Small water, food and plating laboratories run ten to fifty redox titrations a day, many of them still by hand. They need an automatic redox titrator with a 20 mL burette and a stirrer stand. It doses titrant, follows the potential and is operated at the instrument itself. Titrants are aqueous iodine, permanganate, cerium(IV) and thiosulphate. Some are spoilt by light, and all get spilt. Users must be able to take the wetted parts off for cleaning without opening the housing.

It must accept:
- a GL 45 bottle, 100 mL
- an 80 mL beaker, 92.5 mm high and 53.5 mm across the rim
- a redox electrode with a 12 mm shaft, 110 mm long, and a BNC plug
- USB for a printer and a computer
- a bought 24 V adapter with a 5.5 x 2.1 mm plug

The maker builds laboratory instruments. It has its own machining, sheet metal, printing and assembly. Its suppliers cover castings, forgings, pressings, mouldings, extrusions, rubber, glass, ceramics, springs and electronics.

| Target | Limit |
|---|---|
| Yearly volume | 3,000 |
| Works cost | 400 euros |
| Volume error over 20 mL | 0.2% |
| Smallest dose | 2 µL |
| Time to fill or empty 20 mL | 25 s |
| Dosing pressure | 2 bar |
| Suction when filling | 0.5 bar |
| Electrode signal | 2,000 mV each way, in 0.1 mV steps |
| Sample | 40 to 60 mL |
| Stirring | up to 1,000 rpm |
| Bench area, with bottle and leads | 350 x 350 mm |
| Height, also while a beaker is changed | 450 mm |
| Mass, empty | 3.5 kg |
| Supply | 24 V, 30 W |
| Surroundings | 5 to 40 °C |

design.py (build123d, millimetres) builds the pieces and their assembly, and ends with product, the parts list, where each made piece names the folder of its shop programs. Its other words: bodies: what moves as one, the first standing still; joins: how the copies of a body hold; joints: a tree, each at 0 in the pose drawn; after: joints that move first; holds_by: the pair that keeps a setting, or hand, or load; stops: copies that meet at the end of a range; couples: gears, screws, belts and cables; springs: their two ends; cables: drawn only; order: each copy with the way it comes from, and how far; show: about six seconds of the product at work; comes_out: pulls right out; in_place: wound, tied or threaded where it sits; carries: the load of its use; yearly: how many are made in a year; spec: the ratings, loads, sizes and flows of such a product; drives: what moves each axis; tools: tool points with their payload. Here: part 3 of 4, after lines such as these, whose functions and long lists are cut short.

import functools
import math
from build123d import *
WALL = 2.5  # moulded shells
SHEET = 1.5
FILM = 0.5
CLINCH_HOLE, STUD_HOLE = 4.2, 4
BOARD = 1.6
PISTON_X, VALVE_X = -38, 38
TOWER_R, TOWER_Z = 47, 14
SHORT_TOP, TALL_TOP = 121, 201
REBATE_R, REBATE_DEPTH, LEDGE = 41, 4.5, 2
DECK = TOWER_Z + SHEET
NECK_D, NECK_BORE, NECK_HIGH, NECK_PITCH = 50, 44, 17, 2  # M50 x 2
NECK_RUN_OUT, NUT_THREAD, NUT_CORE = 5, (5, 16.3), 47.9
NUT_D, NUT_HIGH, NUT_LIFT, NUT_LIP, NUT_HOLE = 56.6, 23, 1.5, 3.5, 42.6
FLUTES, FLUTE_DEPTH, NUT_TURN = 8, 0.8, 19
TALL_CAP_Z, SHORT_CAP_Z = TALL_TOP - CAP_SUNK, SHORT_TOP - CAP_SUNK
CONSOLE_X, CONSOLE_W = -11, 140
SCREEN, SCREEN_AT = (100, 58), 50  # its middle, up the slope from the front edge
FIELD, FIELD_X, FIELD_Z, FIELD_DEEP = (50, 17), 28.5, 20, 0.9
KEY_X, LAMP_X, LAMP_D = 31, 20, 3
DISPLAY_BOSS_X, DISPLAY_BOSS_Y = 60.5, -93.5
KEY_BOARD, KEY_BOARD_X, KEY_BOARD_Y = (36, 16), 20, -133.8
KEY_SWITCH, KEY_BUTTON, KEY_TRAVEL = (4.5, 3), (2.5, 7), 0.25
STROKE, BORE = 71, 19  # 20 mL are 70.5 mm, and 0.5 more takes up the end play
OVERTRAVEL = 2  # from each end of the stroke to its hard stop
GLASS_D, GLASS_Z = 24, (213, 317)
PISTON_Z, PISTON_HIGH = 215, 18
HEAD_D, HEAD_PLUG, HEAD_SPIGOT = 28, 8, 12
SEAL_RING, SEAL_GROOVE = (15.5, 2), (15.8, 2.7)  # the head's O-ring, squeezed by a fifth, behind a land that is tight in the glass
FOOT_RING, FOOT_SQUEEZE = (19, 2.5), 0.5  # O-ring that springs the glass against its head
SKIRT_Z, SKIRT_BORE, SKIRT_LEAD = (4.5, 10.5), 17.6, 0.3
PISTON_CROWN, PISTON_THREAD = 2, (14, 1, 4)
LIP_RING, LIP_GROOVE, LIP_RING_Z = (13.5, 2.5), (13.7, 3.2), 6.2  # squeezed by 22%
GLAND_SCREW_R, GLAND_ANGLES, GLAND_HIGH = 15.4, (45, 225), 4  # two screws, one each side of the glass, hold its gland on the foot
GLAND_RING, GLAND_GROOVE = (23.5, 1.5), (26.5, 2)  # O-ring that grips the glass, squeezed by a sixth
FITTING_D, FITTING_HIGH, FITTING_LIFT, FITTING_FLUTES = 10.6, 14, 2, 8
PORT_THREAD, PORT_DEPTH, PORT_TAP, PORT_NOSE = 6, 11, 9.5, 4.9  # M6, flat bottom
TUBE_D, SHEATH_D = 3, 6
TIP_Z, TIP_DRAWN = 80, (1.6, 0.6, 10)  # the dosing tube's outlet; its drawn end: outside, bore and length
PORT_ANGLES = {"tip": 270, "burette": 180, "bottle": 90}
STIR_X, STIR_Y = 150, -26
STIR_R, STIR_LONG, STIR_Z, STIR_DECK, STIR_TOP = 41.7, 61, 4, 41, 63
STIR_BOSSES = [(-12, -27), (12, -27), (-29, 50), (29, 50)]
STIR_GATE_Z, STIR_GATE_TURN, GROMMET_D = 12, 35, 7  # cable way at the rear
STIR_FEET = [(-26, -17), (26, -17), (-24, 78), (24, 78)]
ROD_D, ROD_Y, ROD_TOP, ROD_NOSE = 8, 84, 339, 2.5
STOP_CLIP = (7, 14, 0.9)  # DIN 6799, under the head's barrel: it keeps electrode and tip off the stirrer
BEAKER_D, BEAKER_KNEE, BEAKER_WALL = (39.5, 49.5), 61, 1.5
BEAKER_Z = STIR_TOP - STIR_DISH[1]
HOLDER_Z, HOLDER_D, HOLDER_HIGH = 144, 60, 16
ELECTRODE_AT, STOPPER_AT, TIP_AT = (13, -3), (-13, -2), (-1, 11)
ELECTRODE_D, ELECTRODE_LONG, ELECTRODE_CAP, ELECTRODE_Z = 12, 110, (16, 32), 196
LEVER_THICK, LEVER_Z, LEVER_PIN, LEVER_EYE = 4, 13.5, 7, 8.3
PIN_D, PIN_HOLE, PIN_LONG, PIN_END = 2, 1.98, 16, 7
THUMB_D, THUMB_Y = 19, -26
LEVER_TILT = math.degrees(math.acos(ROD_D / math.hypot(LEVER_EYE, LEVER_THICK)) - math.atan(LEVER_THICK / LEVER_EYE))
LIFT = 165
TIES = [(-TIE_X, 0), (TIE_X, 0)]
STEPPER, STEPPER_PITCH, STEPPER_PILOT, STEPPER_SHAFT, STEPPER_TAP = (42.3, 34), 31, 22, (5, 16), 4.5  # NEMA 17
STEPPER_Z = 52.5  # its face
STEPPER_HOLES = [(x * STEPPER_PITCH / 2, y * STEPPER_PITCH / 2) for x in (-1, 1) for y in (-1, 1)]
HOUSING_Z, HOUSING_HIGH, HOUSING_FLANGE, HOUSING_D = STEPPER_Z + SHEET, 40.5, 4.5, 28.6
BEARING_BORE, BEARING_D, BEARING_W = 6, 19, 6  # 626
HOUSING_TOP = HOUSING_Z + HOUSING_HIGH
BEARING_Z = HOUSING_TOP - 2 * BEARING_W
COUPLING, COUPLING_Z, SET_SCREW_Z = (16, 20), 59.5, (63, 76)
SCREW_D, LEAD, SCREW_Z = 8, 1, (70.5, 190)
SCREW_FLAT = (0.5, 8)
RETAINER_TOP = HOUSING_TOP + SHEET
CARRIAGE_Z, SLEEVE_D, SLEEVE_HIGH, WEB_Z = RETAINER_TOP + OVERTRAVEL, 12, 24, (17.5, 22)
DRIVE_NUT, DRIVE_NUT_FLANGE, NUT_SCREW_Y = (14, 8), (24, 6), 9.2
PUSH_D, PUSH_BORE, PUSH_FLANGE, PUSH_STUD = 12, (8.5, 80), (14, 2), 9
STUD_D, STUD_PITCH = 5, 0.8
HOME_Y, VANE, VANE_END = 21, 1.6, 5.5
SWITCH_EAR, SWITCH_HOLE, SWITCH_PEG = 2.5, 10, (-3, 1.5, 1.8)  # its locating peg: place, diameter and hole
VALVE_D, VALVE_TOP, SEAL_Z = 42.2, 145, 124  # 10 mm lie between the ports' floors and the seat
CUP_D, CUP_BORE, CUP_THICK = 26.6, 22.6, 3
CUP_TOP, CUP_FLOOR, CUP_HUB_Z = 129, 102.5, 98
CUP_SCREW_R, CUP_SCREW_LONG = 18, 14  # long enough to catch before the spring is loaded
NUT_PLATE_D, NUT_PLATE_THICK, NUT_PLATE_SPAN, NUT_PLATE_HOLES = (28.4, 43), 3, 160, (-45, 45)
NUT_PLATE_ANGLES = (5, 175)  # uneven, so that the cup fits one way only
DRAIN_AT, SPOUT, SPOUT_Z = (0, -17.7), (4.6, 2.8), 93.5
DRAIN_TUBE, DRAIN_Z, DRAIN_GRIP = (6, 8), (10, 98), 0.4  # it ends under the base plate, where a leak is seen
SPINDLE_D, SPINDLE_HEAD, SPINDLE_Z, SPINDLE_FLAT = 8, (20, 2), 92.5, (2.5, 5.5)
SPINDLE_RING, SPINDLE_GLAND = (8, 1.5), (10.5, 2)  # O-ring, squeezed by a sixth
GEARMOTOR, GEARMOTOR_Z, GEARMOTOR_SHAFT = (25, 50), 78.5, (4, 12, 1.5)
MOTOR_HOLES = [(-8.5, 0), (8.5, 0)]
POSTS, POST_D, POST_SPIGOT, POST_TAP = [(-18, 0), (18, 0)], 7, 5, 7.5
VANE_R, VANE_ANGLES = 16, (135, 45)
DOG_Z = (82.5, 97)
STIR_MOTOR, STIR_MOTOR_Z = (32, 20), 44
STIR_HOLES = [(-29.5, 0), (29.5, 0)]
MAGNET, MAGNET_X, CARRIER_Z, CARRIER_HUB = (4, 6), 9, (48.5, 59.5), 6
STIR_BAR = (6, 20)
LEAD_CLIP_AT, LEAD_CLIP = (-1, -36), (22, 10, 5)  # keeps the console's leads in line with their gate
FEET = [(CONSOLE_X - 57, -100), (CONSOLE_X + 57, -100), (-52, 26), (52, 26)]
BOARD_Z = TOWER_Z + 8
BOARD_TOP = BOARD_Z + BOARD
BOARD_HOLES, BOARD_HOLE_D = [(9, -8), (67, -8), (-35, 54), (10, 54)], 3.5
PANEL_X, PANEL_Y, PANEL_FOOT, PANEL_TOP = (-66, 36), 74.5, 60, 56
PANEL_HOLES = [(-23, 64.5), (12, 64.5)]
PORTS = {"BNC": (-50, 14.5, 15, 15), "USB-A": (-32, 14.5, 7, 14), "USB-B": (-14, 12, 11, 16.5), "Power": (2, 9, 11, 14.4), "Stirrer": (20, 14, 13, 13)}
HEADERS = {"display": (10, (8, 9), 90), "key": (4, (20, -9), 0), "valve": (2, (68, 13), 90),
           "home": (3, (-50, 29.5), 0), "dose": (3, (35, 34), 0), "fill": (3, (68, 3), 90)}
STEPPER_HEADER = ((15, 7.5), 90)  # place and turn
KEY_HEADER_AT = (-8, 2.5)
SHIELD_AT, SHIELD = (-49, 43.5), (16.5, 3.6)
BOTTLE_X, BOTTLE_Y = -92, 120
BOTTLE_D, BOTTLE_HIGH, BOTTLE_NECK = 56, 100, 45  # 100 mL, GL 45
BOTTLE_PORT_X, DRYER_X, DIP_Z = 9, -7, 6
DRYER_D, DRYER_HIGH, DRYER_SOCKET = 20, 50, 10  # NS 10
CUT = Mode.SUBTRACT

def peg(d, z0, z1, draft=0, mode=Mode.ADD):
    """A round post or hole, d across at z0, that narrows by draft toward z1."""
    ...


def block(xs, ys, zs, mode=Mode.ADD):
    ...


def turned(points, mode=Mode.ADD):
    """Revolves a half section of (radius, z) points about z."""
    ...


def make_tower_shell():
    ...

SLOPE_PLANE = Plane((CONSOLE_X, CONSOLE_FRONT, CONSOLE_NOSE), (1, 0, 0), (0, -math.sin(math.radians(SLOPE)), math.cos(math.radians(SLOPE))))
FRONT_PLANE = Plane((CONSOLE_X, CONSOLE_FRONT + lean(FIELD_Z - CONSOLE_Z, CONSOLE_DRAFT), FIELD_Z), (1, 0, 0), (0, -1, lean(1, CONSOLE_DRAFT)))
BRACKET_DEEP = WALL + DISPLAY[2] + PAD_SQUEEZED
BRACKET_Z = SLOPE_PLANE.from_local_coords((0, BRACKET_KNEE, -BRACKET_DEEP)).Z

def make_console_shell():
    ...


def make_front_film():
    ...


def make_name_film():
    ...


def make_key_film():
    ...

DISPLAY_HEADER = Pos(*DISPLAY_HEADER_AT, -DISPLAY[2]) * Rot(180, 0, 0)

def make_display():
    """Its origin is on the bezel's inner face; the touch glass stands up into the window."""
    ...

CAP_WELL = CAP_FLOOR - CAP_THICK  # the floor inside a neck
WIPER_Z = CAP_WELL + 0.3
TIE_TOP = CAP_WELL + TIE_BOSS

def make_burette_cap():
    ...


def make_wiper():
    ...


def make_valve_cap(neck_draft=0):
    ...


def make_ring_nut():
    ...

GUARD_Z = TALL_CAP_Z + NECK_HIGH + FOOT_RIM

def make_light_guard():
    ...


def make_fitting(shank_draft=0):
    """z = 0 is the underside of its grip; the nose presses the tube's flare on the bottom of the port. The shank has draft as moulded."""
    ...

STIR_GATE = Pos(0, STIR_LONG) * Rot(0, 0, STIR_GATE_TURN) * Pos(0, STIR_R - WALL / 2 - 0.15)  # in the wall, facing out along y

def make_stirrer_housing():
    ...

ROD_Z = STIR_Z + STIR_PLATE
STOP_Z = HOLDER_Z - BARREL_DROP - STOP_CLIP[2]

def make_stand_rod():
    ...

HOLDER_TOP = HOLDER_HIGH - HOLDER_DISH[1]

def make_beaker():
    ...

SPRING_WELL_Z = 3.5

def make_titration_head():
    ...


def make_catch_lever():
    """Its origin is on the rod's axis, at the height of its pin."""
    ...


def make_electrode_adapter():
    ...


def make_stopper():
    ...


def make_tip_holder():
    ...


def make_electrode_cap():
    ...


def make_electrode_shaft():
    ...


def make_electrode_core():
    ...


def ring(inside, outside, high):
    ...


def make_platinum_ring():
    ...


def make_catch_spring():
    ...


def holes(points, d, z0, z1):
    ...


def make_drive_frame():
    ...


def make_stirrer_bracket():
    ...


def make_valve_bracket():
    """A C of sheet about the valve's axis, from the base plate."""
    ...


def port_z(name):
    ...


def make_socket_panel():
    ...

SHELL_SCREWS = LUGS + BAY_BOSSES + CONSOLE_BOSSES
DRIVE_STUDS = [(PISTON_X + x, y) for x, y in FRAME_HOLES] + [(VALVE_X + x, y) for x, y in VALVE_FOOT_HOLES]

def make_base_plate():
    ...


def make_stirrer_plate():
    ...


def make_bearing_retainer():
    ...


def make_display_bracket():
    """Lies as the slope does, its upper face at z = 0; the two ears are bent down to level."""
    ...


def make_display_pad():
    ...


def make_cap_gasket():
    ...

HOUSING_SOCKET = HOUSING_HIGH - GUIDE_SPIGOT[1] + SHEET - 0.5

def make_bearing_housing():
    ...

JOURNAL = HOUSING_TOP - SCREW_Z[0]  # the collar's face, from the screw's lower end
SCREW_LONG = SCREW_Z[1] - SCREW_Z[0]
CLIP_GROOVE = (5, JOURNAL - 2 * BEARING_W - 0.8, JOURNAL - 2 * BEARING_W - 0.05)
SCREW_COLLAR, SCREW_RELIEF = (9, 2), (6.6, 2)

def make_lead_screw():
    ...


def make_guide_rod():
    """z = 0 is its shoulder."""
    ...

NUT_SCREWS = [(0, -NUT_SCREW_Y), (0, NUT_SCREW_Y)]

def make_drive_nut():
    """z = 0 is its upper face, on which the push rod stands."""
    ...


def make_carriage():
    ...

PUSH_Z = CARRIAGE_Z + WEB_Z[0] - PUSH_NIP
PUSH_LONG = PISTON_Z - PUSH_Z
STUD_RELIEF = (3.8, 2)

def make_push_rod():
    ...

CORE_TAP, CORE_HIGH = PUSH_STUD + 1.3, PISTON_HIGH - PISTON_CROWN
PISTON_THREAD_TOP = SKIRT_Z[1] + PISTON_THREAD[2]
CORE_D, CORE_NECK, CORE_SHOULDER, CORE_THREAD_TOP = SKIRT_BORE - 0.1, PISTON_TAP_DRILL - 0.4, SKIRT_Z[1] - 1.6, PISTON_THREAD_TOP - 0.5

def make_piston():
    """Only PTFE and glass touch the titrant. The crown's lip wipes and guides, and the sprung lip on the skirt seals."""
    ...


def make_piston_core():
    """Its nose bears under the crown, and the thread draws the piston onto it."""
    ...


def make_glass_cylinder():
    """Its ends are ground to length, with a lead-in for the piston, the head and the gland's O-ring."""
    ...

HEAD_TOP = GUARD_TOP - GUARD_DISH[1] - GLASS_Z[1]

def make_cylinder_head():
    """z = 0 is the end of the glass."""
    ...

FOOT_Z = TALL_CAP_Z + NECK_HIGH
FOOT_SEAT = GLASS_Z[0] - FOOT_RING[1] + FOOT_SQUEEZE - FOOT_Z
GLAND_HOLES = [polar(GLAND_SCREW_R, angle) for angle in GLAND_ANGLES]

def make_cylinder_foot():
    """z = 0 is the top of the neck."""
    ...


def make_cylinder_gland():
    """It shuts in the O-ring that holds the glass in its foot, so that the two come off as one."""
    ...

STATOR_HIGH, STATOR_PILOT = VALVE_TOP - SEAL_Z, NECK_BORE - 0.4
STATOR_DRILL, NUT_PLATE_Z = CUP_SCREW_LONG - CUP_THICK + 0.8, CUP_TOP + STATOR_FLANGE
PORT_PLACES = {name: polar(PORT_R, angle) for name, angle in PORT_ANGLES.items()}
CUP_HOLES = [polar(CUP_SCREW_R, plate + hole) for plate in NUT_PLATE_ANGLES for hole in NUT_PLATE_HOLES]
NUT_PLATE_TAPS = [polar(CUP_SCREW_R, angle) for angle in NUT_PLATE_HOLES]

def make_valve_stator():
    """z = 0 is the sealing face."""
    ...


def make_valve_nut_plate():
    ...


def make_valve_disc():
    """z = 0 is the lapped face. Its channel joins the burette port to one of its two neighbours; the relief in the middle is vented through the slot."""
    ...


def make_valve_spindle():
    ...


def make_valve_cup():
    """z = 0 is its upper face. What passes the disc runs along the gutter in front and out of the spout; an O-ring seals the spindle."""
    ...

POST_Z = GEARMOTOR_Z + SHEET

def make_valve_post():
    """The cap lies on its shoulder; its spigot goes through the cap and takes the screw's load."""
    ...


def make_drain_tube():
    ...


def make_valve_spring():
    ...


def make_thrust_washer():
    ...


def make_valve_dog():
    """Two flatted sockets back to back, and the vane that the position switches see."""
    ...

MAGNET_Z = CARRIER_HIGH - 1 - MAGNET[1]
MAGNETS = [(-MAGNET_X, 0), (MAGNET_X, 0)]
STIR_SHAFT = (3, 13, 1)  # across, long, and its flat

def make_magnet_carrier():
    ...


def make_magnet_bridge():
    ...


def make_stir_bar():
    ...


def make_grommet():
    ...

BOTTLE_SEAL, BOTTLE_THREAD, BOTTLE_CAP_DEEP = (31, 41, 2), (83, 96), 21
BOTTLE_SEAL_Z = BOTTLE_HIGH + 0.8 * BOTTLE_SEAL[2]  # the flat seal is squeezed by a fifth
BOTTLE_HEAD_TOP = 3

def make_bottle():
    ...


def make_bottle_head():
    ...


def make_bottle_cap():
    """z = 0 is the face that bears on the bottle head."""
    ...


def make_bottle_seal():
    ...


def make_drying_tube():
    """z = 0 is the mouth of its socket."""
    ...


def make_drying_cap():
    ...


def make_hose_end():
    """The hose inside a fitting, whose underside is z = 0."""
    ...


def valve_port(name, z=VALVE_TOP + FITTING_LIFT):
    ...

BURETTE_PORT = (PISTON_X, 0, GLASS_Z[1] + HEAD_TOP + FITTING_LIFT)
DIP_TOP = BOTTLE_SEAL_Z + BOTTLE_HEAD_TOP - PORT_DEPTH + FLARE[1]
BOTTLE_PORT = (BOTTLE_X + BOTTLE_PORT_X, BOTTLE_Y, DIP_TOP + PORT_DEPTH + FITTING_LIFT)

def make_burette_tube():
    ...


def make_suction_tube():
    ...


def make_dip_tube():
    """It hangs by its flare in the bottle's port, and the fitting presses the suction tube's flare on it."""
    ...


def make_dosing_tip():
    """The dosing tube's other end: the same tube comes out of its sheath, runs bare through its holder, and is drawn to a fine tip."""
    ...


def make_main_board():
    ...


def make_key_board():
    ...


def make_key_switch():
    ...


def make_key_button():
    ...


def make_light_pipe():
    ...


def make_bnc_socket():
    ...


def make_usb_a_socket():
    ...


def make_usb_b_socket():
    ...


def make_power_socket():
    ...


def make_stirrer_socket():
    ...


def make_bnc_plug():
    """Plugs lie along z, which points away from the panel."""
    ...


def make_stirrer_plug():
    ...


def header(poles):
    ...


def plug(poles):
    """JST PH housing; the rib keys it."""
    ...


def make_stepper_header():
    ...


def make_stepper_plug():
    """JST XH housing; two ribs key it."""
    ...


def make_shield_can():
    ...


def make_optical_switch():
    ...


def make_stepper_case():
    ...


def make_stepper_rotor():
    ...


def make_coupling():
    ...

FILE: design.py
def make_gearmotor_case():
    d, long = GEARMOTOR
    with BuildPart() as part:
        peg(d, -21, 0)
        peg(d - 0.6, -long, -21)
        peg(7, 0, 2.5)
        peg(GEARMOTOR_SHAFT[0] + 0.06, -10, 2.5, mode=CUT)
        peg(12, -8, -5, mode=CUT)
        holes(MOTOR_HOLES, 3, -6, 0)
    return part.part


def make_gearmotor_shaft():
    d, long, flat = GEARMOTOR_SHAFT
    with BuildPart() as part:
        peg(d, -9.5, long)
        peg(11.6, -7.95, -5.05)
        block((flat, d), (-d, d), (3.5, long), CUT)
    return part.part


def make_stirrer_motor_case():
    d, long = STIR_MOTOR
    with BuildPart() as part:
        turned([(0, -long), (d / 2, -long, 1), (d / 2, 0, 1), (3.5, 0), (3.5, 2), (0, 2)])
        peg(STIR_SHAFT[0] + 0.06, 1.5 - long, 2, mode=CUT)
        peg(22, 3 - long, -7, mode=CUT)
        holes(MOTOR_HOLES, 3, -6, 0)
    return part.part


def make_stirrer_motor_rotor():
    with BuildPart() as part:
        peg(STIR_SHAFT[0], 2 - STIR_MOTOR[1], STIR_SHAFT[1])
        peg(21.4, 3.05 - STIR_MOTOR[1], -7.05)
        block((STIR_SHAFT[2], 3), (-3, 3), (3.5, STIR_SHAFT[1]), CUT)
    return part.part


# ---- Standard parts
def hex_socket(flats, top, deep):
    with BuildSketch(Plane.XY.offset(top)) as sketch:
        RegularPolygon(flats / 2, 6, major_radius=False)
    extrude(sketch.sketch, -deep, mode=CUT)


def shank(d, long):
    return [(0, -long), (0.38 * d, -long), (d / 2, 0.12 * d - long), (d / 2, 0)]


def cap_screw(long):
    with BuildPart() as part:
        turned(shank(3, long) + [(2.75, 0), (2.75, 2.7), (2.5, 3), (0, 3)])
        hex_socket(2.5, 3, 1.65)
    return part.part


def button_screw(d, long):
    r, high = 0.95 * d, 0.55 * d
    with BuildPart() as part:
        turned(shank(d, long) + [(r, 0), (r, 0.15 * high), (0.9 * r, 0.4 * high), (0.42 * r, high), (0, high)])
        hex_socket({3: 2, 4: 2.5, 5: 3}[d], high, 0.6 * high)
    return part.part


def flanged_screw(long):
    with BuildPart() as part:
        turned(shank(3, long) + [(3.45, 0), (3.45, 0.6), (2.6, 0.7), (1.3, 1.65), (0, 1.65)])
        hex_socket(2, 1.65, 1)
    return part.part


def make_clinch_stud():
    with BuildPart() as part:
        turned([(0, 0), (2, 0), (2, 9.52), (1.52, 10), (0, 10)])
    return part.part


FLANGE_NUT_HIGH = 4.6


def make_flange_nut():
    with BuildPart() as part:
        with BuildSketch():
            RegularPolygon(3.5, 6, major_radius=False)
        extrude(amount=FLANGE_NUT_HIGH)
        turned([(0, 0), (5, 0), (5, 0.7), (3.4, 1.4), (0, 1.4)])
        peg(4, 0, FLANGE_NUT_HIGH, mode=CUT)
    return part.part


def make_lead_clip():
    (wide, long, high), wall = LEAD_CLIP, 1.2
    with BuildPart() as part:
        block((-wide / 2 - wall, wide / 2 + wall), (-long / 2, long / 2), (0, high + 2 * wall))
        block((-wide / 2, wide / 2), (-long / 2, long / 2), (wall, wall + high), CUT)
        block((0, wide), (-long / 2, long / 2), (high, wall + high), CUT)
    return part.part


def make_set_screw():
    with BuildPart() as part:
        turned(shank(3, 5) + [(0, 0)])
        hex_socket(1.5, 0, 2)
    return part.part


def make_tapping_screw():
    with BuildPart() as part:
        turned([(0, -9.5), (0.3, -9.5), (1.45, -7.2), (1.45, 0), (2.75, 0), (2.75, 1.4), (1.8, 2.4), (0, 2.4)])
        block((-1.4, 1.4), (-0.35, 0.35), (1.1, 2.4), CUT)
        block((-0.35, 0.35), (-1.4, 1.4), (1.1, 2.4), CUT)
    return part.part


def make_insert():
    with BuildPart() as part:
        turned([(2, -6), (2.5, -6), (2.5, 0), (2, 0)])
    return part.part


def make_clinch_nut():
    with BuildPart() as part:
        turned([(1.5, -0.9), (2.1, -0.9), (2.1, 0), (3.15, 0), (3.15, 1.5), (1.5, 1.5)])
    return part.part


def e_clip(groove, outside, thick):
    with BuildPart() as part:
        add(ring(groove, outside, thick))
        block((0, outside), (-0.41 * groove, 0.41 * groove), (0, thick), CUT)
    return part.part


def pin(d, long):
    with BuildPart() as part:
        turned([(0, 0), (d / 2 - 0.18, 0), (d / 2, 0.2), (d / 2, long - 0.2), (d / 2 - 0.18, long), (0, long)])
    return part.part


def o_ring(bore, cord):
    with BuildPart() as part:
        Torus((bore + cord) / 2, cord / 2)
    return part.part


def rubber_foot(d, high):
    with BuildPart() as part:
        turned([(0, -high), (0.42 * d, -high), (d / 2, 0), (0, 0)])
    return part.part


# ---- Places
FLIP = Rot(180, 0, 0)
STAND = Pos(STIR_X, STIR_Y)
HOLDER = STAND * Pos(0, 0, HOLDER_Z)
ELECTRODE = STAND * Pos(*ELECTRODE_AT, ELECTRODE_Z)
BOTTLE = Pos(BOTTLE_X, BOTTLE_Y)
KEY_BOARD_PLACE = Location(Plane((KEY_BOARD_X, KEY_BOARD_Y + BOARD, DECK + 0.2 + KEY_BOARD[1] / 2), (1, 0, 0), (0, -1, 0)))
KEY_AT, LAMP_AT = ((x - KEY_BOARD_X, FIELD_Z - KEY_BOARD_PLACE.position.Z) for x in (KEY_X, LAMP_X))
KEY_HEADER_PLACE = KEY_BOARD_PLACE * Pos(*KEY_HEADER_AT) * FLIP
DISPLAY_PLACE = Location(SLOPE_PLANE) * Pos(0, SCREEN_AT, -WALL)
GROMMET_PLACE = STAND * STIR_GATE * Pos(0, 0, STIR_GATE_Z) * Rot(-90, 0, 0)
PIN_Y, PIN_Z = STIR_Y + ROD_Y + LEVER_PIN, HOLDER_Z + LEVER_Z
LEVER_PLACE = Pos(STIR_X, PIN_Y, PIN_Z) * Rot(-LEVER_TILT, 0, 0) * Pos(0, -LEVER_PIN)
SWITCHES = {"home": Pos(PISTON_X, HOME_Y, RETAINER_TOP) * Rot(0, 0, 90),
            **{name: Pos(VALVE_X, 0, GEARMOTOR_Z + SHEET) * Rot(0, 0, angle) * Pos(VANE_R, 0) for name, angle in zip(("dose", "fill"), VANE_ANGLES)}}
PLUGS = {name: Pos(*at, BOARD_TOP) * Rot(0, 0, turn) for name, (_, at, turn) in HEADERS.items()}
STEPPER_PLUG = Pos(*STEPPER_HEADER[0], BOARD_TOP) * Rot(0, 0, STEPPER_HEADER[1])


def on_piston(z, x=0, y=0):
    return Pos(PISTON_X + x, y, z)


def on_valve(z, x=0, y=0):
    return Pos(VALVE_X + x, y, z)


def in_panel(name):
    return Pos(PORTS[name][0], PANEL_Y, BOARD_TOP)


def plugged(name):
    return Pos(PORTS[name][0], PANEL_Y, port_z(name)) * Rot(-90, 0, 0)


STIRRER_PLUG = plugged("Stirrer") * Rot(0, 0, 90)  # its lead points down


def headers(poles):
    return [PLUGS[name] for name, (n, _, _) in HEADERS.items() if n == poles] + [KEY_HEADER_PLACE] * (poles == 4)


def point(place, at=(0, 0, 0)):
    return [round(v, 2) for v in (place * Pos(*at)).position]


def end(body, place, at, way):
    """A cable's end on a piece: its point, and the way that the cable runs there."""
    return [body, point(place, at), [round(b - a, 3) for a, b in zip(place.position, (place * Pos(*way)).position)]]


def run(body, *points):
    return [[body, list(p)] for p in points]


def to_plug(name):
    return end("frame", PLUGS[name], (0, 0, 8), (0, 0, -1))


def copies(name, first, last=None):
    return [f"{name}-{k}" for k in range(first, (last or first) + 1)]


def thread(male, d, pitch, z0, z1, at=(0, 0)):
    return {"male": male, "d": d, "pitch": pitch, "from": [*at, z0], "to": [*at, z1]}


def put(names, way=(0, 0, 1), travel=20):
    return {"put": [names] if isinstance(names, str) else names, "from": list(way), "travel": travel}


def first(*names):
    return {"put": list(names)}


def group(name, *steps):
    return {"group": name, "steps": list(steps)}


if __name__ == "__main__":
    m3x10, flanged, button3, button4, button5 = cap_screw(10), flanged_screw(6), button_screw(3, 6), button_screw(4, 8), button_screw(5, 12)
    fitting, ring_nut, gasket, guide_rod, switch = make_fitting(), make_ring_nut(), make_cap_gasket(), make_guide_rod(), make_optical_switch()
    insert, clinch, set_screw, tapping = make_insert(), make_clinch_nut(), make_set_screw(), make_tapping_screw()
    inner_ring, outer_ring = ring(BEARING_BORE, 10.2, BEARING_W), ring(10.3, BEARING_D, BEARING_W)
    standoff, post, stud, flange_nut = ring(3, CLINCH_HOLE, BOARD_Z - TOWER_Z), make_valve_post(), make_clinch_stud(), make_flange_nut()

    tall_foot, low_foot, magnet = rubber_foot(16, TOWER_Z), rubber_foot(14, STIR_Z), pin(*MAGNET)
    nut_plate, cup_screw = make_valve_nut_plate(), flanged_screw(CUP_SCREW_LONG)
    sockets, plugs = ({poles: shape(poles) for poles in (2, 3, 4, 10)} for shape in (header, plug))
    assembly = Compound(children=[
        Pos(0, 0, TOWER_Z) * make_base_plate(),  # Base plate-1
        make_tower_shell(),  # Tower shell-1
        make_console_shell(),  # Console shell-1
        *[Pos(*at, TOWER_Z) * tall_foot for at in FEET],  # Foot
        *[Pos(*at, DECK) * FLIP * insert for at in SHELL_SCREWS],  # Insert
        *[STAND * Pos(*at, ROD_Z) * FLIP * insert for at in STIR_BOSSES],  # Insert
        *[Pos(*at, TOWER_Z) * FLIP * button4 for at in SHELL_SCREWS],  # Shell screw
        *[STAND * Pos(*at, STIR_Z) * FLIP * button4 for at in STIR_BOSSES],  # Shell screw
        *[Pos(*at, DECK + SHEET) * clinch for at in PANEL_HOLES],  # Clinch nut
        *[place * Pos(SWITCH_HOLE, 0, -SHEET) * FLIP * clinch for place in SWITCHES.values()],  # Clinch nut
        *[STAND * Pos(*at, ROD_Z + SHEET) * clinch for at in STIR_HOLES],  # Clinch nut
        *[Pos(*at, TOWER_Z) * FLIP * button3 for at in PANEL_HOLES],  # Base screw, thread lock
        *[Pos(*at, DECK + SHEET) * FLIP * stud for at in DRIVE_STUDS],  # Drive stud
        *[Pos(*at, TOWER_Z) * FLIP * flange_nut for at in DRIVE_STUDS],  # Flange nut
        Pos(*LEAD_CLIP_AT, DECK) * make_lead_clip(),  # Lead clip-1

        Location(SLOPE_PLANE.offset(-FILM)) * make_front_film(),  # Front film-1
        Location(FRONT_PLANE) * Pos(-FIELD_X, 0, -FIELD_DEEP) * make_name_film(),  # Name film-1
        Location(FRONT_PLANE) * Pos(FIELD_X, 0, -FIELD_DEEP) * make_key_film(),  # Key film-1
        DISPLAY_PLACE * make_display(),  # Display-1
        DISPLAY_PLACE * Pos(0, 0, WALL - BRACKET_DEEP) * make_display_pad(),  # Display pad-1
        Location(SLOPE_PLANE.offset(-BRACKET_DEEP)) * make_display_bracket(),  # Display bracket-1
        *[Pos(CONSOLE_X + side * DISPLAY_BOSS_X, DISPLAY_BOSS_Y, BRACKET_Z - SHEET) * FLIP * tapping for side in (-1, 1)],  # Display screw
        KEY_BOARD_PLACE * make_key_board(),  # Key board-1
        KEY_BOARD_PLACE * Pos(*KEY_AT, BOARD) * make_key_switch(),  # Key switch-1
        KEY_BOARD_PLACE * Pos(*KEY_AT, BOARD) * make_key_button(),  # Key button-1
        Pos(LAMP_X, FRONT_PLANE.origin.Y + WALL, FIELD_Z) * Rot(90, 0, 0) * make_light_pipe(),  # Light pipe-1

        *[Pos(*at, TOWER_Z) * standoff for at in BOARD_HOLES],  # Board standoff
        Pos(0, 0, BOARD_Z) * make_main_board(),  # Main board-1
        *[Pos(*at, BOARD_TOP) * button3 for at in BOARD_HOLES],  # Board screw
        Pos(*SHIELD_AT, BOARD_TOP) * make_shield_can(),  # Shield can-1
        in_panel("BNC") * make_bnc_socket(),  # BNC socket-1
        in_panel("USB-A") * make_usb_a_socket(),  # USB-A socket-1
        in_panel("USB-B") * make_usb_b_socket(),  # USB-B socket-1
        in_panel("Power") * make_power_socket(),  # Power socket-1
        in_panel("Stirrer") * make_stirrer_socket(),  # Stirrer socket-1
        make_socket_panel(),  # Socket panel-1
        *[place * sockets[2] for place in headers(2)],  # Header 2 pole
        *[place * sockets[3] for place in headers(3)],  # Header 3 pole
        *[place * sockets[4] for place in headers(4)],  # Header 4 pole
        *[place * sockets[10] for place in headers(10)],  # Header 10 pole
        STEPPER_PLUG * make_stepper_header(),  # Stepper header-1
        STEPPER_PLUG * make_stepper_plug(),  # Stepper plug-1
        *[place * plugs[2] for place in headers(2)],  # Plug 2 pole
        *[place * plugs[3] for place in headers(3)],  # Plug 3 pole
        *[place * plugs[4] for place in headers(4)],  # Plug 4 pole
        *[place * plugs[10] for place in (*headers(10), DISPLAY_PLACE * DISPLAY_HEADER)],  # Plug 10 pole
        *[place * switch for place in SWITCHES.values()],  # Optical switch
        *[place * Pos(SWITCH_HOLE, 0, SWITCH_EAR) * button3 for place in SWITCHES.values()],  # Switch screw

        on_piston(DECK) * make_drive_frame(),  # Drive frame-1
        on_piston(STEPPER_Z) * make_stepper_case(),  # Stepper stator-1
        on_piston(STEPPER_Z) * make_stepper_rotor(),  # Stepper rotor-1
        on_piston(HOUSING_Z) * make_bearing_housing(),  # Bearing housing-1
        *[on_piston(HOUSING_Z + HOUSING_FLANGE, *at) * m3x10 for at in STEPPER_HOLES],  # Stepper screw, thread lock
        on_piston(COUPLING_Z) * make_coupling(),  # Coupling-1
        *[on_piston(z, 0, SCREW_FLAT[0] - d / 2 - 5) * Rot(90, 0, 0) * set_screw for z, d in zip(SET_SCREW_Z, (STEPPER_SHAFT[0], BEARING_BORE))],  # Set screw, thread lock
        on_piston(SCREW_Z[0]) * make_lead_screw(),  # Lead screw-1
        *[on_piston(BEARING_Z + k * BEARING_W) * inner_ring for k in range(2)],  # Bearing inner ring
        *[on_piston(BEARING_Z + k * BEARING_W) * outer_ring for k in range(2)],  # Bearing outer ring
        on_piston(SCREW_Z[0] + CLIP_GROOVE[1] + 0.05) * e_clip(5, 11, 0.7),  # E-clip-1
        on_piston(HOUSING_TOP) * make_bearing_retainer(),  # Bearing retainer-1
        *[on_piston(RETAINER_TOP, *at) * guide_rod for at in TIES],  # Guide rod
        *[on_piston(HOUSING_Z + HOUSING_SOCKET - 2.5, *at) * FLIP * m3x10 for at in TIES],  # Guide rod screw, thread lock
        *[on_piston(TALL_CAP_Z + TIE_TOP, *at) * m3x10 for at in TIES],  # Guide rod screw, thread lock
        on_piston(PUSH_Z) * make_drive_nut(),  # Drive nut-1
        on_piston(PUSH_Z) * make_push_rod(),  # Push rod-1
        on_piston(CARRIAGE_Z) * make_carriage(),  # Carriage-1
        *[on_piston(CARRIAGE_Z + WEB_Z[1] - 0.5, *at) * m3x10 for at in NUT_SCREWS],  # Carriage screw, thread lock

        *[Pos(x, 0, top - REBATE_DEPTH) * gasket for x, top in ((PISTON_X, TALL_TOP), (VALVE_X, SHORT_TOP))],  # Cap gasket
        on_piston(TALL_CAP_Z) * make_burette_cap(),  # Burette cap-1
        on_piston(TALL_CAP_Z + WIPER_Z) * make_wiper(),  # Rod wiper-1
        on_piston(FOOT_Z) * make_cylinder_foot(),  # Cylinder foot-1
        on_piston((FOOT_Z + FOOT_SEAT + GLASS_Z[0]) / 2) * o_ring(*FOOT_RING),  # Foot O-ring-1
        on_piston(PISTON_Z) * make_piston_core(),  # Piston core-1
        on_piston(PISTON_Z + LIP_RING_Z) * o_ring(*LIP_RING),  # Piston O-ring-1
        on_piston(PISTON_Z) * make_piston(),  # Piston-1
        on_piston(GLASS_Z[0]) * make_glass_cylinder(),  # Glass cylinder-1
        on_piston(GUARD_Z + GLAND_GROOVE[1] / 2) * o_ring(*GLAND_RING),  # Gland O-ring-1
        on_piston(GUARD_Z) * make_cylinder_gland(),  # Cylinder gland-1
        *[on_piston(GUARD_Z + GLAND_HIGH, *at) * tapping for at in GLAND_HOLES],  # Gland screw
        on_piston(GLASS_Z[1]) * make_cylinder_head(),  # Cylinder head-1
        on_piston(GLASS_Z[1] - HEAD_PLUG / 2) * o_ring(*SEAL_RING),  # Burette O-ring-1
        on_piston(GUARD_Z) * make_light_guard(),  # Light guard-1
        *[Pos(x, 0, z + NUT_LIFT) * Rot(0, 0, NUT_TURN) * ring_nut for x, z in ((PISTON_X, TALL_CAP_Z), (VALVE_X, SHORT_CAP_Z))],  # Ring nut

        on_valve(DECK) * make_valve_bracket(),  # Valve bracket-1
        on_valve(GEARMOTOR_Z) * make_gearmotor_case(),  # Valve gearmotor-1
        on_valve(GEARMOTOR_Z) * make_gearmotor_shaft(),  # Valve gearmotor shaft-1
        *[on_valve(GEARMOTOR_Z + SHEET, *at) * button3 for at in MOTOR_HOLES],  # Motor screw, thread lock
        *[on_valve(POST_Z, *at) * post for at in POSTS],  # Valve post
        *[on_valve(GEARMOTOR_Z, *at) * FLIP * button3 for at in POSTS],  # Post screw, thread lock
        on_valve(DRAIN_Z[0], *DRAIN_AT) * make_drain_tube(),  # Drain tube-1
        on_valve(DOG_Z[0]) * make_valve_dog(),  # Valve dog-1
        on_valve(SHORT_CAP_Z) * make_valve_cap(),  # Valve cap-1
        *[on_valve(SHORT_CAP_Z + CAP_WELL, *at) * flanged for at in POSTS],  # Valve cap screw, thread lock
        on_valve(CUP_TOP) * make_valve_cup(),  # Valve cup-1
        on_valve(CUP_FLOOR - SPINDLE_GLAND[1] + SPINDLE_RING[1] / 2) * o_ring(*SPINDLE_RING),  # Spindle O-ring-1
        on_valve(CUP_FLOOR) * make_thrust_washer(),  # Thrust washer-1
        on_valve(CUP_FLOOR + 1) * make_valve_spring(),  # Valve spring-1
        on_valve(SPINDLE_Z) * make_valve_spindle(),  # Valve spindle-1
        on_valve(SEAL_Z) * make_valve_disc(),  # Valve disc-1
        on_valve(SEAL_Z) * make_valve_stator(),  # Valve head-1
        *[on_valve(NUT_PLATE_Z) * Rot(0, 0, angle) * nut_plate for angle in NUT_PLATE_ANGLES],  # Valve nut plate
        *[on_valve(CUP_TOP - CUP_THICK, *at) * FLIP * cup_screw for at in CUP_HOLES],  # Valve screw

        *[Pos(*at) * fitting for at in (BURETTE_PORT, valve_port("burette"))],  # Red fitting
        *[Pos(*at) * fitting for at in (valve_port("bottle"), BOTTLE_PORT)],  # Blue fitting
        Pos(*valve_port("tip")) * fitting,  # Green fitting-1
        make_burette_tube(),  # Burette tube-1
        make_suction_tube(),  # Suction tube-1
        Pos(*valve_port("tip")) * make_hose_end(),  # Dosing tube end-1
        Pos(*BOTTLE_PORT[:2], DIP_TOP) * FLIP * make_dip_tube(),  # Dip tube-1
        BOTTLE * make_bottle(),  # Titrant bottle-1
        BOTTLE * Pos(0, 0, BOTTLE_SEAL_Z - BOTTLE_SEAL[2]) * make_bottle_seal(),  # Bottle seal-1
        BOTTLE * Pos(0, 0, BOTTLE_SEAL_Z) * make_bottle_head(),  # Bottle head-1
        BOTTLE * Pos(0, 0, BOTTLE_SEAL_Z + BOTTLE_HEAD_TOP) * make_bottle_cap(),  # Bottle cap-1
        BOTTLE * Pos(DRYER_X, 0, BOTTLE_SEAL_Z + BOTTLE_HEAD_TOP) * make_drying_tube(),  # Drying tube-1
        BOTTLE * Pos(DRYER_X, 0, BOTTLE_SEAL_Z + BOTTLE_HEAD_TOP + DRYER_HIGH) * make_drying_cap(),  # Drying tube cap-1

        STAND * Pos(0, 0, STIR_Z) * make_stirrer_plate(),  # Stirrer plate-1
        STAND * make_stirrer_housing(),  # Stirrer housing-1
        *[STAND * Pos(*at, STIR_Z) * low_foot for at in STIR_FEET],  # Stirrer foot
        STAND * Pos(0, 0, ROD_Z) * make_stirrer_bracket(),  # Stirrer bracket-1
        *[STAND * Pos(*at, STIR_Z) * FLIP * button3 for at in STIR_HOLES],  # Bracket screw, thread lock
        STAND * Pos(0, 0, STIR_MOTOR_Z) * make_stirrer_motor_case(),  # Stirrer motor-1
        STAND * Pos(0, 0, STIR_MOTOR_Z) * make_stirrer_motor_rotor(),  # Stirrer rotor-1
        *[STAND * Pos(*at, STIR_MOTOR_Z + SHEET) * button3 for at in MOTOR_HOLES],  # Motor screw, thread lock
        STAND * Pos(0, 0, CARRIER_Z[0]) * make_magnet_carrier(),  # Magnet carrier-1
        *[STAND * Pos(*at, CARRIER_Z[0] + MAGNET_Z) * magnet for at in MAGNETS],  # Drive magnet
        STAND * Pos(0, 0, CARRIER_Z[0] + MAGNET_Z - SHEET) * make_magnet_bridge(),  # Magnet bridge-1
        GROMMET_PLACE * make_grommet(),  # Grommet-1
        STIRRER_PLUG * make_stirrer_plug(),  # Stirrer plug-1
        STAND * Pos(0, ROD_Y, ROD_Z) * make_stand_rod(),  # Stand rod-1
        STAND * Pos(0, ROD_Y, STIR_Z) * FLIP * button5,  # Rod screw-1
        STAND * Pos(0, ROD_Y, STOP_Z) * Rot(0, 0, -90) * e_clip(*STOP_CLIP),  # Stop clip-1
        STAND * Pos(0, 0, BEAKER_Z) * make_beaker(),  # Beaker-1
        STAND * Pos(0, 0, BEAKER_Z + BEAKER_WALL + STIR_BAR[0] / 2) * make_stir_bar(),  # Stir bar-1

        HOLDER * make_titration_head(),  # Titration head-1
        HOLDER * Pos(0, ROD_Y + THUMB_Y, SPRING_WELL_Z) * make_catch_spring(),  # Catch spring-1
        LEVER_PLACE * make_catch_lever(),  # Catch lever-1
        Pos(STIR_X + PIN_END, PIN_Y, PIN_Z) * Rot(0, -90, 0) * pin(PIN_D, PIN_LONG),  # Catch pin-1
        HOLDER * Pos(*ELECTRODE_AT, HOLDER_TOP) * make_electrode_adapter(),  # Electrode adapter-1
        HOLDER * Pos(*STOPPER_AT, HOLDER_TOP) * make_stopper(),  # Stopper-1
        HOLDER * Pos(*TIP_AT, HOLDER_TOP) * make_tip_holder(),  # Tip holder-1
        STAND * Pos(*TIP_AT, TIP_Z) * make_dosing_tip(),  # Dosing tip-1
        ELECTRODE * make_electrode_cap(),  # Electrode cap-1
        ELECTRODE * make_electrode_shaft(),  # Electrode shaft-1
        ELECTRODE * make_electrode_core(),  # Electrode core-1
        ELECTRODE * Pos(0, 0, 4 - ELECTRODE_LONG) * make_platinum_ring(),  # Platinum ring-1
        plugged("BNC") * make_bnc_plug(),  # BNC plug-1
    ])

WHITE, GREY, BLACK, RED = "#f2f2ee plastic", "#7c8084 plastic", "black plastic", "#e01b24 plastic"
SHELL, STAINLESS, TURNED, GALVANISED, ACETAL = "PP-GF30", "stainless steel 304", "stainless steel 303", "galvanised steel DX51D", "acetal (POM)"
HARD_STAINLESS = "stainless steel 420"
STEPPER_NAME = "hybrid stepper motor NEMA 17 x 34, 1.8 deg, 1 A, 0.26 N m"
GEARMOTOR_NAME = "geared DC motor 25 mm, 150:1, 24 V 3 W, 0.4 N m, with suppression capacitor"
STIR_MOTOR_NAME = "flat DC motor 32 x 20, 24 V 1.2 W, 5 mN m, with suppression capacitor"
ELECTRODE_NAME = "combined redox electrode, platinum ring, 12 mm glass shaft"
KEY_NAME = "tactile switch PTS647, 4.5 x 4.5 x 7"
HOSE_NAME = "FEP tube 3 x 1.5 in a red light sheath"
DOSING_TUBE_NAME = f"dosing tube, one length of 510: {HOSE_NAME}, flared at one end and drawn to a 0.6 tip at the other"
DOWN, FRONT, BACK, LEFT = (0, 0, -1), (0, -1, 0), (0, 1, 0), (-1, 0, 0)
OVER_SLOPE, UNDER_SLOPE = tuple(SLOPE_PLANE.z_dir), tuple(-SLOPE_PLANE.z_dir)


def made(folder, material, finish, **more):
    return {"folder": folder, "material": material, "finish": finish, **more}


def bought(name, finish, material, grams, **more):
    return {"bought": name, "finish": finish, "material": material, "grams": grams, **more}


def screw(name):
    """All screws are A2 stainless, for spilt reagents."""
    return {"bought": name, "finish": "stainless steel", "material": STAINLESS}


FITTING_THREAD = [thread(True, PORT_THREAD, 1, -1.5, 1 - FITTING_LIFT - PORT_TAP)]
NECK_THREAD = [thread(True, NECK_D, NECK_PITCH, NECK_RUN_OUT, NECK_HIGH - 1)]
HEADER_NAMES = [f"Header {poles} pole-{k + 1}" for poles in (2, 3, 4, 10) for k in range(len(headers(poles)))] + ["Stepper header-1"]
PLUG_NAMES = [name.replace("Header", "Plug").replace("header", "plug") for name in HEADER_NAMES]
KEY_HEADER, KEY_PLUG, UNDER_VALVE = "Header 4 pole-2", "Plug 4 pole-2", ["Plug 4 pole-1", "Stepper plug-1"]
ON_MAIN_BOARD = ["Shield can-1", "BNC socket-1", "USB-A socket-1", "USB-B socket-1", "Power socket-1", "Stirrer socket-1", *(name for name in HEADER_NAMES if name != KEY_HEADER)]
ELECTRODE_PARTS = ["Electrode cap-1", "Electrode shaft-1", "Electrode core-1", "Platinum ring-1"]
ELECTRODE_TOP = (0, 0, ELECTRODE_CAP[1] + 7)

product = {
    "name": "Automatic redox titrator with burette and stirrer stand",
    "yearly": 3000,
    "pieces": {
        "Base plate": made("base_plate", STAINLESS, "stainless steel"),
        "Tower shell": made("tower_shell", SHELL, WHITE),
        "Console shell": made("console_shell", "PBT-GF30", WHITE),  # takes the films' adhesive
        "Front film": made("front_film", "PET", WHITE),
        "Name film": made("name_film", "PET", WHITE),
        "Key film": made("key_film", "PET", WHITE),
        "Display pad": made("display_pad", "foam", "dark grey foam"),
        "Display bracket": made("display_bracket", GALVANISED, "zinc steel"),
        "Key board": made("key_board", "FR4", "green plastic"),
        "Main board": made("main_board", "FR4", "green plastic"),
        "Socket panel": made("socket_panel", STAINLESS, "stainless steel"),
        "Drive frame": made("drive_frame", GALVANISED, "zinc steel"),
        "Bearing housing": made("bearing_housing", "aluminium A380", "aluminium"),
        "Bearing retainer": made("bearing_retainer", GALVANISED, "zinc steel"),
        "Lead screw": made("lead_screw", TURNED, "stainless steel", threads=[thread(True, SCREW_D, LEAD, JOURNAL + SCREW_COLLAR[1] + SCREW_RELIEF[1], SCREW_LONG)]),
        "Guide rod": made("guide_rod", TURNED, "stainless steel"),
        "Drive nut": made("drive_nut", "phosphor bronze", "bronze", threads=[thread(False, SCREW_D, LEAD, 0, -DRIVE_NUT[1] - DRIVE_NUT_FLANGE[1])]),
        "Push rod": made("push_rod", TURNED, "stainless steel", threads=[thread(True, STUD_D, STUD_PITCH, PUSH_LONG + STUD_RELIEF[1], PUSH_LONG + PUSH_STUD)]),
        "Carriage": made("carriage", ACETAL, BLACK),
        "Cap gasket": made("cap_gasket", "foam", "dark grey foam"),
        "Burette cap": made("burette_cap", SHELL, WHITE, threads=NECK_THREAD),
        "Cylinder foot": made("cylinder_foot", SHELL, GREY),
        "Cylinder gland": made("cylinder_gland", SHELL, WHITE),
        "Piston": made("piston", "PTFE", WHITE, threads=[thread(False, *PISTON_THREAD[:2], SKIRT_Z[1], PISTON_THREAD_TOP)]),
        "Piston core": made("piston_core", TURNED, "stainless steel", threads=[thread(False, STUD_D, STUD_PITCH, 0, CORE_TAP), thread(True, *PISTON_THREAD[:2], CORE_THREAD_TOP, SKIRT_Z[1])]),
        "Cylinder head": made("cylinder_head", "PTFE", WHITE, threads=[thread(False, PORT_THREAD, 1, HEAD_TOP, HEAD_TOP - PORT_TAP)]),
        "Light guard": made("light_guard", "copolyester", "#e0141c clear"),
        "Ring nut": made("ring_nut", SHELL, GREY, threads=[thread(False, NECK_D, NECK_PITCH, *NUT_THREAD)]),
        "Valve bracket": made("valve_bracket", GALVANISED, "zinc steel"),
        "Valve dog": made("valve_dog", "PA6-GF30", BLACK),
        "Valve post": made("valve_post", TURNED, "stainless steel"),
        "Valve cap": made("valve_cap", SHELL, WHITE, threads=NECK_THREAD),
        "Valve cup": made("valve_cup", SHELL, GREY),
        "Valve spring": made("valve_spring", STAINLESS, "stainless steel"),
        "Valve spindle": made("valve_spindle", "stainless steel 316", "stainless steel"),
        "Valve head": made("valve_head", "PTFE", WHITE, threads=[thread(False, PORT_THREAD, 1, STATOR_HIGH, STATOR_HIGH - PORT_TAP, at) for at in PORT_PLACES.values()]),
        "Valve nut plate": made("valve_nut_plate", STAINLESS, "stainless steel", threads=[thread(False, 3, 0.5, 0, NUT_PLATE_THICK, at) for at in NUT_PLATE_TAPS]),
        "Red fitting": made("fitting", "PP", RED, threads=FITTING_THREAD),
        "Blue fitting": made("fitting", "PP", "#1d4f91 plastic", threads=FITTING_THREAD),
        "Green fitting": made("fitting", "PP", "#4cb43c plastic", threads=FITTING_THREAD),
        "Bottle seal": made("bottle_seal", "rubber FKM", "black rubber"),
        "Bottle head": made("bottle_head", "PP", GREY, threads=[thread(False, PORT_THREAD, 1, BOTTLE_HEAD_TOP, BOTTLE_HEAD_TOP - PORT_TAP, (BOTTLE_PORT_X, 0))]),
        "Drying tube": made("drying_tube", "PP", "clear"),  # drawn without its filling of molecular sieve
        "Drying tube cap": made("drying_cap", "PP", WHITE),
        "Stirrer plate": made("stirrer_plate", STAINLESS, "stainless steel"),
        "Stirrer housing": made("stirrer_housing", SHELL, WHITE),
        "Stirrer bracket": made("stirrer_bracket", GALVANISED, "zinc steel"),
        "Magnet carrier": made("magnet_carrier", "PBT-GF30", BLACK),
        "Magnet bridge": made("magnet_bridge", GALVANISED, "zinc steel"),
        "Stand rod": made("stand_rod", TURNED, "stainless steel"),
        "Titration head": made("titration_head", SHELL, WHITE),
        "Catch spring": made("catch_spring", STAINLESS, "stainless steel"),
        "Catch lever": made("catch_lever", "PA6-GF30", GREY),
        "Electrode adapter": made("electrode_adapter", "TPE", "black rubber"),
        "Stopper": made("stopper", "TPE", "black rubber"),
        "Tip holder": made("tip_holder", "TPE", "#3f9c3a plastic"),

        "Stepper stator": bought(STEPPER_NAME, "blackened steel", "steel", 175, threads=[thread(False, 3, 0.5, 0, -STEPPER_TAP, at) for at in STEPPER_HOLES]),
        "Stepper rotor": bought(STEPPER_NAME, "steel", "steel", 50),
        "Coupling": bought("beam coupling 16 x 20, bores 5 and 6", "aluminium", "aluminium", 8,
                           threads=[{"male": False, "d": 3, "pitch": 0.5, "from": [0, -COUPLING[0] / 2, z - COUPLING_Z], "to": [0, -2.5, z - COUPLING_Z]} for z in SET_SCREW_Z]),
        "Valve gearmotor": bought(GEARMOTOR_NAME, "zinc steel", "steel", 88, threads=[thread(False, 3, 0.5, 0, -6, at) for at in MOTOR_HOLES]),
        "Valve gearmotor shaft": bought(GEARMOTOR_NAME, "steel", "steel", 5),
        "Stirrer motor": bought(STIR_MOTOR_NAME, "zinc steel", "steel", 33, threads=[thread(False, 3, 0.5, 0, -6, at) for at in MOTOR_HOLES]),
        "Stirrer rotor": bought(STIR_MOTOR_NAME, "steel", "steel", 12),
        "Optical switch": bought("slotted optical switch 5 V, home and limit sensor, with lead", BLACK, "PC", 2),
        "Display": bought("colour touch display 4.3 inch, 480 x 272, SPI, 5 V 1 W", "#b9c8e8 plastic", "glass", 62),
        "Key switch": bought(KEY_NAME, BLACK, "PA6", 0.2),
        "Key button": bought(KEY_NAME, BLACK, "PA6", 0.05),
        "Light pipe": bought("press-fit light pipe 3 mm", "#39c23c plastic", "PC", 0.1),
        "Shield can": bought("shield can 16.5 x 16.5 x 3.6, tinplate", "zinc steel", "steel", 0.8),
        "BNC socket": bought("BNC socket, right angle, insulated", "nickel", "brass", 12),
        "USB-A socket": bought("USB-A socket, right angle", "nickel", "steel", 2.5),
        "USB-B socket": bought("USB-B socket, right angle", "nickel", "steel", 3.5),
        "Power socket": bought("DC power jack 5.5 x 2.1, 24 V 5 A", BLACK, "PBT-GF30", 1.6),
        "Stirrer socket": bought("mini-DIN socket 4 pole, right angle", BLACK, "PBT-GF30", 3),
        "Stirrer plug": bought("mini-DIN plug 4 pole, angled, moulded on its lead", BLACK, "PVC", 6),
        "BNC plug": bought("BNC plug on the electrode lead", "nickel", "brass", 10),
        **{f"Header {poles} pole": bought(f"JST PH header {poles} pole, 2 A", "#e8e2cf plastic", "PA6", poles / 10) for poles in (2, 3, 4, 10)},
        **{f"Plug {poles} pole": bought(f"JST PH plug {poles} pole, 2 A", WHITE, "PA6", poles / 10) for poles in (2, 3, 4, 10)},
        "Stepper header": bought("JST XH header 4 pole, 3 A", "#e8e2cf plastic", "PA6", 0.6),
        "Stepper plug": bought("JST XH plug 4 pole, 3 A", WHITE, "PA6", 0.5),
        "Glass cylinder": bought("precision-bore borosilicate tube 24 x 19, bore within 0.01, ground to 104 within 0.1", "clear", "glass", 39),
        "Valve disc": bought("ceramic valve disc 22 x 5.5, alumina 99.5%, lapped flat within 0.001", WHITE, "alumina ceramic", 7.5),
        "Thrust washer": bought("PTFE-faced stainless thrust washer 8.4 x 18 x 1", "stainless steel", "stainless steel 316", 1.3),  # it turns with the spring, on its PTFE face
        "Rod wiper": bought("snap-in rod wiper for a 12 rod and an 18 x 3.6 groove", "black rubber", "rubber FKM", 1),
        "Drain tube": bought("silicone tube 8 x 6", "clear", "silicone", 2.2),
        "Burette tube": bought(HOSE_NAME, RED, "FEP", 9, flexible=True, tube=SHEATH_D),
        "Suction tube": bought(HOSE_NAME, RED, "FEP", 15, flexible=True, tube=SHEATH_D),
        # One tube without a joint, from the valve to the beaker: its end on the frame and its end on the head. The arch between them bends with the lift, and is drawn with the cables
        "Dosing tube end": bought(DOSING_TUBE_NAME, RED, "FEP", 0.7, flexible=True),
        "Dosing tip": bought(DOSING_TUBE_NAME, RED, "FEP", 2.2, flexible=True),
        "Dip tube": bought("FEP tube 3 x 1.5, flared", "clear", "FEP", 1),
        "Lead clip": bought("self-adhesive flat cable clip 22 mm", WHITE, "PA6", 0.8),
        "Titrant bottle": bought("amber laboratory bottle 100 mL, GL 45", "#5a2e0c plastic", "glass", 120, threads=[thread(True, BOTTLE_NECK, 4, *BOTTLE_THREAD)]),
        "Bottle cap": bought("open-topped screw cap GL 45, aperture 34", GREY, "PP", 10, threads=[thread(False, BOTTLE_NECK, 4, -BOTTLE_CAP_DEEP, 0)]),
        "Beaker": bought("titration beaker 80 mL", "clear", "glass", 50),
        "Stir bar": bought("magnetic stir bar 6 x 20, PTFE-coated magnet", WHITE, "PTFE", 2),

        "Electrode cap": bought(ELECTRODE_NAME, "#16357f plastic", "PP", 8),
        "Electrode shaft": bought(ELECTRODE_NAME, "clear", "glass", 14),
        "Electrode core": bought(ELECTRODE_NAME, BLACK, "glass", 6),
        "Platinum ring": bought(ELECTRODE_NAME, "chrome", "platinum", 0.3),
        "Grommet": bought("strain relief grommet 3.5 mm", "black rubber", "rubber", 0.5),
        "Drive magnet": {"bought": "MAGNET 4x6"},
        "Bearing inner ring": {"bought": "BEARING 626"},
        "Bearing outer ring": {"bought": "BEARING 626"},
        "E-clip": {"bought": "DIN6799 5"},
        "Stop clip": {"bought": "DIN6799 7", "finish": "stainless steel", "material": STAINLESS},
        **{name: {"bought": f"ORING {bore}x{cord}", "material": "rubber FKM"}
           for name, (bore, cord) in {"Burette O-ring": SEAL_RING, "Piston O-ring": LIP_RING, "Foot O-ring": FOOT_RING, "Gland O-ring": GLAND_RING, "Spindle O-ring": SPINDLE_RING}.items()},
        "Foot": {"bought": "FOOT 16x14"},
        "Stirrer foot": {"bought": "FOOT 14x4"},
        "Insert": {"bought": "INSERT M4x6"},
        # Clinch nuts and standoffs are the hardened kind that is made for stainless sheet
        "Clinch nut": {"bought": "CLINCH M3", "finish": "stainless steel", "material": HARD_STAINLESS},
        "Board standoff": {"bought": "STANDOFF M3x8", "finish": "stainless steel", "material": HARD_STAINLESS},
        "Drive stud": {"bought": "STUD M4x10"},
        "Flange nut": bought("serrated flange nut DIN 6923 M4", "stainless steel", STAINLESS, 1.2, threads=[thread(False, 4, 0.7, 0, FLANGE_NUT_HIGH)]),
        "Catch pin": bought("grooved pin ISO 8740, 2 x 16", "stainless steel", TURNED, 0.4),
        "Shell screw": screw("ISO7380 M4x8"),
        "Rod screw": screw("ISO7380 M5x12"),
        "Set screw, thread lock": screw("ISO4026 M3x5"),
        **{name: screw("TAPPING 2.9x9.5") for name in ("Display screw", "Gland screw")},
        "Valve cap screw, thread lock": bought("flanged button screw ISO 7380-2 M3 x 6", "stainless steel", STAINLESS, 0.6, threads=[thread(True, 3, 0.5, 0, -6)]),
        **{name: screw("ISO7380 M3x6") for name in ("Base screw, thread lock", "Board screw", "Switch screw", "Motor screw, thread lock", "Post screw, thread lock", "Bracket screw, thread lock")},
        **{name: screw("ISO4762 M3x10") for name in ("Stepper screw, thread lock", "Guide rod screw, thread lock", "Carriage screw, thread lock")},
        # tightened to 0.4 N m
        "Valve screw": bought(f"flanged button screw ISO 7380-2 M3 x {CUP_SCREW_LONG}, with a nylon locking patch", "stainless steel", STAINLESS, 1, threads=[thread(True, 3, 0.5, 0, -CUP_SCREW_LONG)]),
    },
    "bodies": {
        "frame": ["Base plate-1"],
        "carriage": ["Drive nut-1", "Push rod-1", "Carriage-1", "Piston core-1", "Piston O-ring-1", "Piston-1", *copies("Carriage screw, thread lock", 1, 2)],
        "lead screw": ["Lead screw-1", "Stepper rotor-1", "Coupling-1", "E-clip-1", *copies("Set screw, thread lock", 1, 2), *copies("Bearing inner ring", 1, 2)],
        "valve rotor": ["Valve gearmotor shaft-1", "Valve dog-1", "Valve spindle-1", "Valve disc-1", "Valve spring-1", "Thrust washer-1"],
        # The bar lies loose in the beaker, and only the magnets' field turns it with the rotor
        "stirrer rotor": ["Stirrer rotor-1", "Magnet carrier-1", "Magnet bridge-1", "Stir bar-1", *copies("Drive magnet", 1, 2)],
        "head": ["Titration head-1", "Catch pin-1", "Catch spring-1", "Electrode adapter-1", "Stopper-1", "Tip holder-1", "Dosing tip-1", *ELECTRODE_PARTS],
        "catch": ["Catch lever-1"],
        "power key": ["Key button-1"],
    },
    "joins": [
        *[[name, "Base plate-1", "glue"] for name in copies("Foot", 1, 4)],
        *[[name, "Stirrer plate-1", "glue"] for name in copies("Stirrer foot", 1, 4)],
        # The inserts are knurled and melted in
        *[[name, shell, "press"] for shell, low, high in (("Tower shell-1", 1, 4), ("Console shell-1", 5, 8), ("Stirrer housing-1", 9, 12)) for name in copies("Insert", low, high)],
        *[[name, sheet, "press"] for sheet, low, high in (("Socket panel-1", 1, 2), ("Bearing retainer-1", 3, 3), ("Valve bracket-1", 4, 5), ("Stirrer bracket-1", 6, 7)) for name in copies("Clinch nut", low, high)],
        *[[name, sheet, "press"] for sheet, low, high in (("Drive frame-1", 1, 4), ("Valve bracket-1", 5, 6)) for name in copies("Drive stud", low, high)],
        *[[name, "Base plate-1", "press"] for name in copies("Board standoff", 1, 4)],
        ["Drain tube-1", "Valve bracket-1", "press"], ["Rod wiper-1", "Burette cap-1", "snap"], ["Lead clip-1", "Base plate-1", "glue"],
        *[[name, "Console shell-1", "glue"] for name in ("Front film-1", "Name film-1", "Key film-1", "Key board-1")], ["Front film-1", "Display-1", "glue"],
        ["Display pad-1", "Display bracket-1", "glue"], ["Light pipe-1", "Console shell-1", "press"],
        *[[name, "Main board-1", "solder"] for name in ON_MAIN_BOARD],
        *[[name, "Key board-1", "solder"] for name in (KEY_HEADER, "Key switch-1")],
        # Plugs hold by their own sprung contacts and latches, the BNC plug by its bayonet, and come off by hand
        *[[a, b, "press"] for a, b in zip(PLUG_NAMES, HEADER_NAMES)],
        ["Plug 10 pole-2", "Display-1", "press"], ["Stirrer plug-1", "Stirrer socket-1", "press"], ["BNC plug-1", "BNC socket-1", "press"],
        *[[name, "Lead screw-1", "press"] for name in copies("Bearing inner ring", 1, 2)],
        ["Valve dog-1", "Valve gearmotor shaft-1", "press"],  # a push fit: the flat drives it, and the spindle shuts it in
        # Laboratory tapers and soft plugs, here and on the head, are pushed in and pulled out by hand
        ["Drying tube-1", "Bottle head-1", "press"], ["Drying tube cap-1", "Drying tube-1", "press"],
        *[[name, "Magnet carrier-1", "glue"] for name in ("Stirrer rotor-1", *copies("Drive magnet", 1, 2))],
        *[[name, other, "magnet"] for name in copies("Drive magnet", 1, 2) for other in ("Magnet bridge-1", "Stir bar-1")],
        ["Beaker-1", "Stirrer housing-1", "rests"],
        *[[name, "Titration head-1", "press"] for name in ("Catch pin-1", "Electrode adapter-1", "Stopper-1", "Tip holder-1")],
        ["Electrode shaft-1", "Electrode adapter-1", "press"], ["Dosing tip-1", "Tip holder-1", "press"],
    ],
    "joints": [
        {"name": "piston", "type": "slide", "on": "frame", "moves": "carriage", "at": [PISTON_X, 0, PUSH_Z], "axis": [0, 0, 1], "range": [-OVERTRAVEL, STROKE + OVERTRAVEL]},
        {"name": "lead screw", "type": "hinge", "on": "frame", "moves": "lead screw", "at": [PISTON_X, 0, BEARING_Z], "axis": [0, 0, 1]},
        {"name": "valve", "type": "hinge", "on": "frame", "moves": "valve rotor", "at": [VALVE_X, 0, SEAL_Z], "axis": [0, 0, 1], "range": [PORT_ANGLES["bottle"] - PORT_ANGLES["burette"], 0]},
        {"name": "stirrer", "type": "hinge", "on": "frame", "moves": "stirrer rotor", "at": [STIR_X, STIR_Y, STIR_MOTOR_Z], "axis": [0, 0, 1]},
        # Once it is clear of the beaker, the head also swings about its round rod; past this range it comes off the rod's end
        {"name": "head lift", "type": "slide", "on": "frame", "moves": "head", "at": [STIR_X, STIR_Y + ROD_Y, HOLDER_Z], "axis": [0, 0, 1], "range": [0, LIFT],
         "after": {"catch": LEVER_TILT}, "holds_by": ["Catch lever-1", "Stand rod-1"], "comes_out": True},
        {"name": "catch", "type": "hinge", "on": "head", "moves": "catch", "at": [STIR_X, PIN_Y, PIN_Z], "axis": [1, 0, 0], "range": [0, LEVER_TILT + 0.6]},
        {"name": "power key", "type": "slide", "on": "frame", "moves": "power key", "at": [KEY_X, KEY_BOARD_Y, FIELD_Z], "axis": [0, 1, 0], "range": [0, KEY_TRAVEL]},  # pressed through the key film, whose flexing is not drawn
    ],
    "stops": [
        {"joint": "piston", "at": -OVERTRAVEL, "between": ["Carriage-1", "Bearing retainer-1"]},
        {"joint": "piston", "at": STROKE + OVERTRAVEL, "between": ["Carriage-1", "Burette cap-1"]},
        {"joint": "head lift", "at": 0, "between": ["Titration head-1", "Stop clip-1"]},
        {"joint": "catch", "at": 0, "between": ["Catch lever-1", "Stand rod-1"]},
        {"joint": "catch", "at": LEVER_TILT + 0.6, "between": ["Catch lever-1", "Titration head-1"]},
    ],
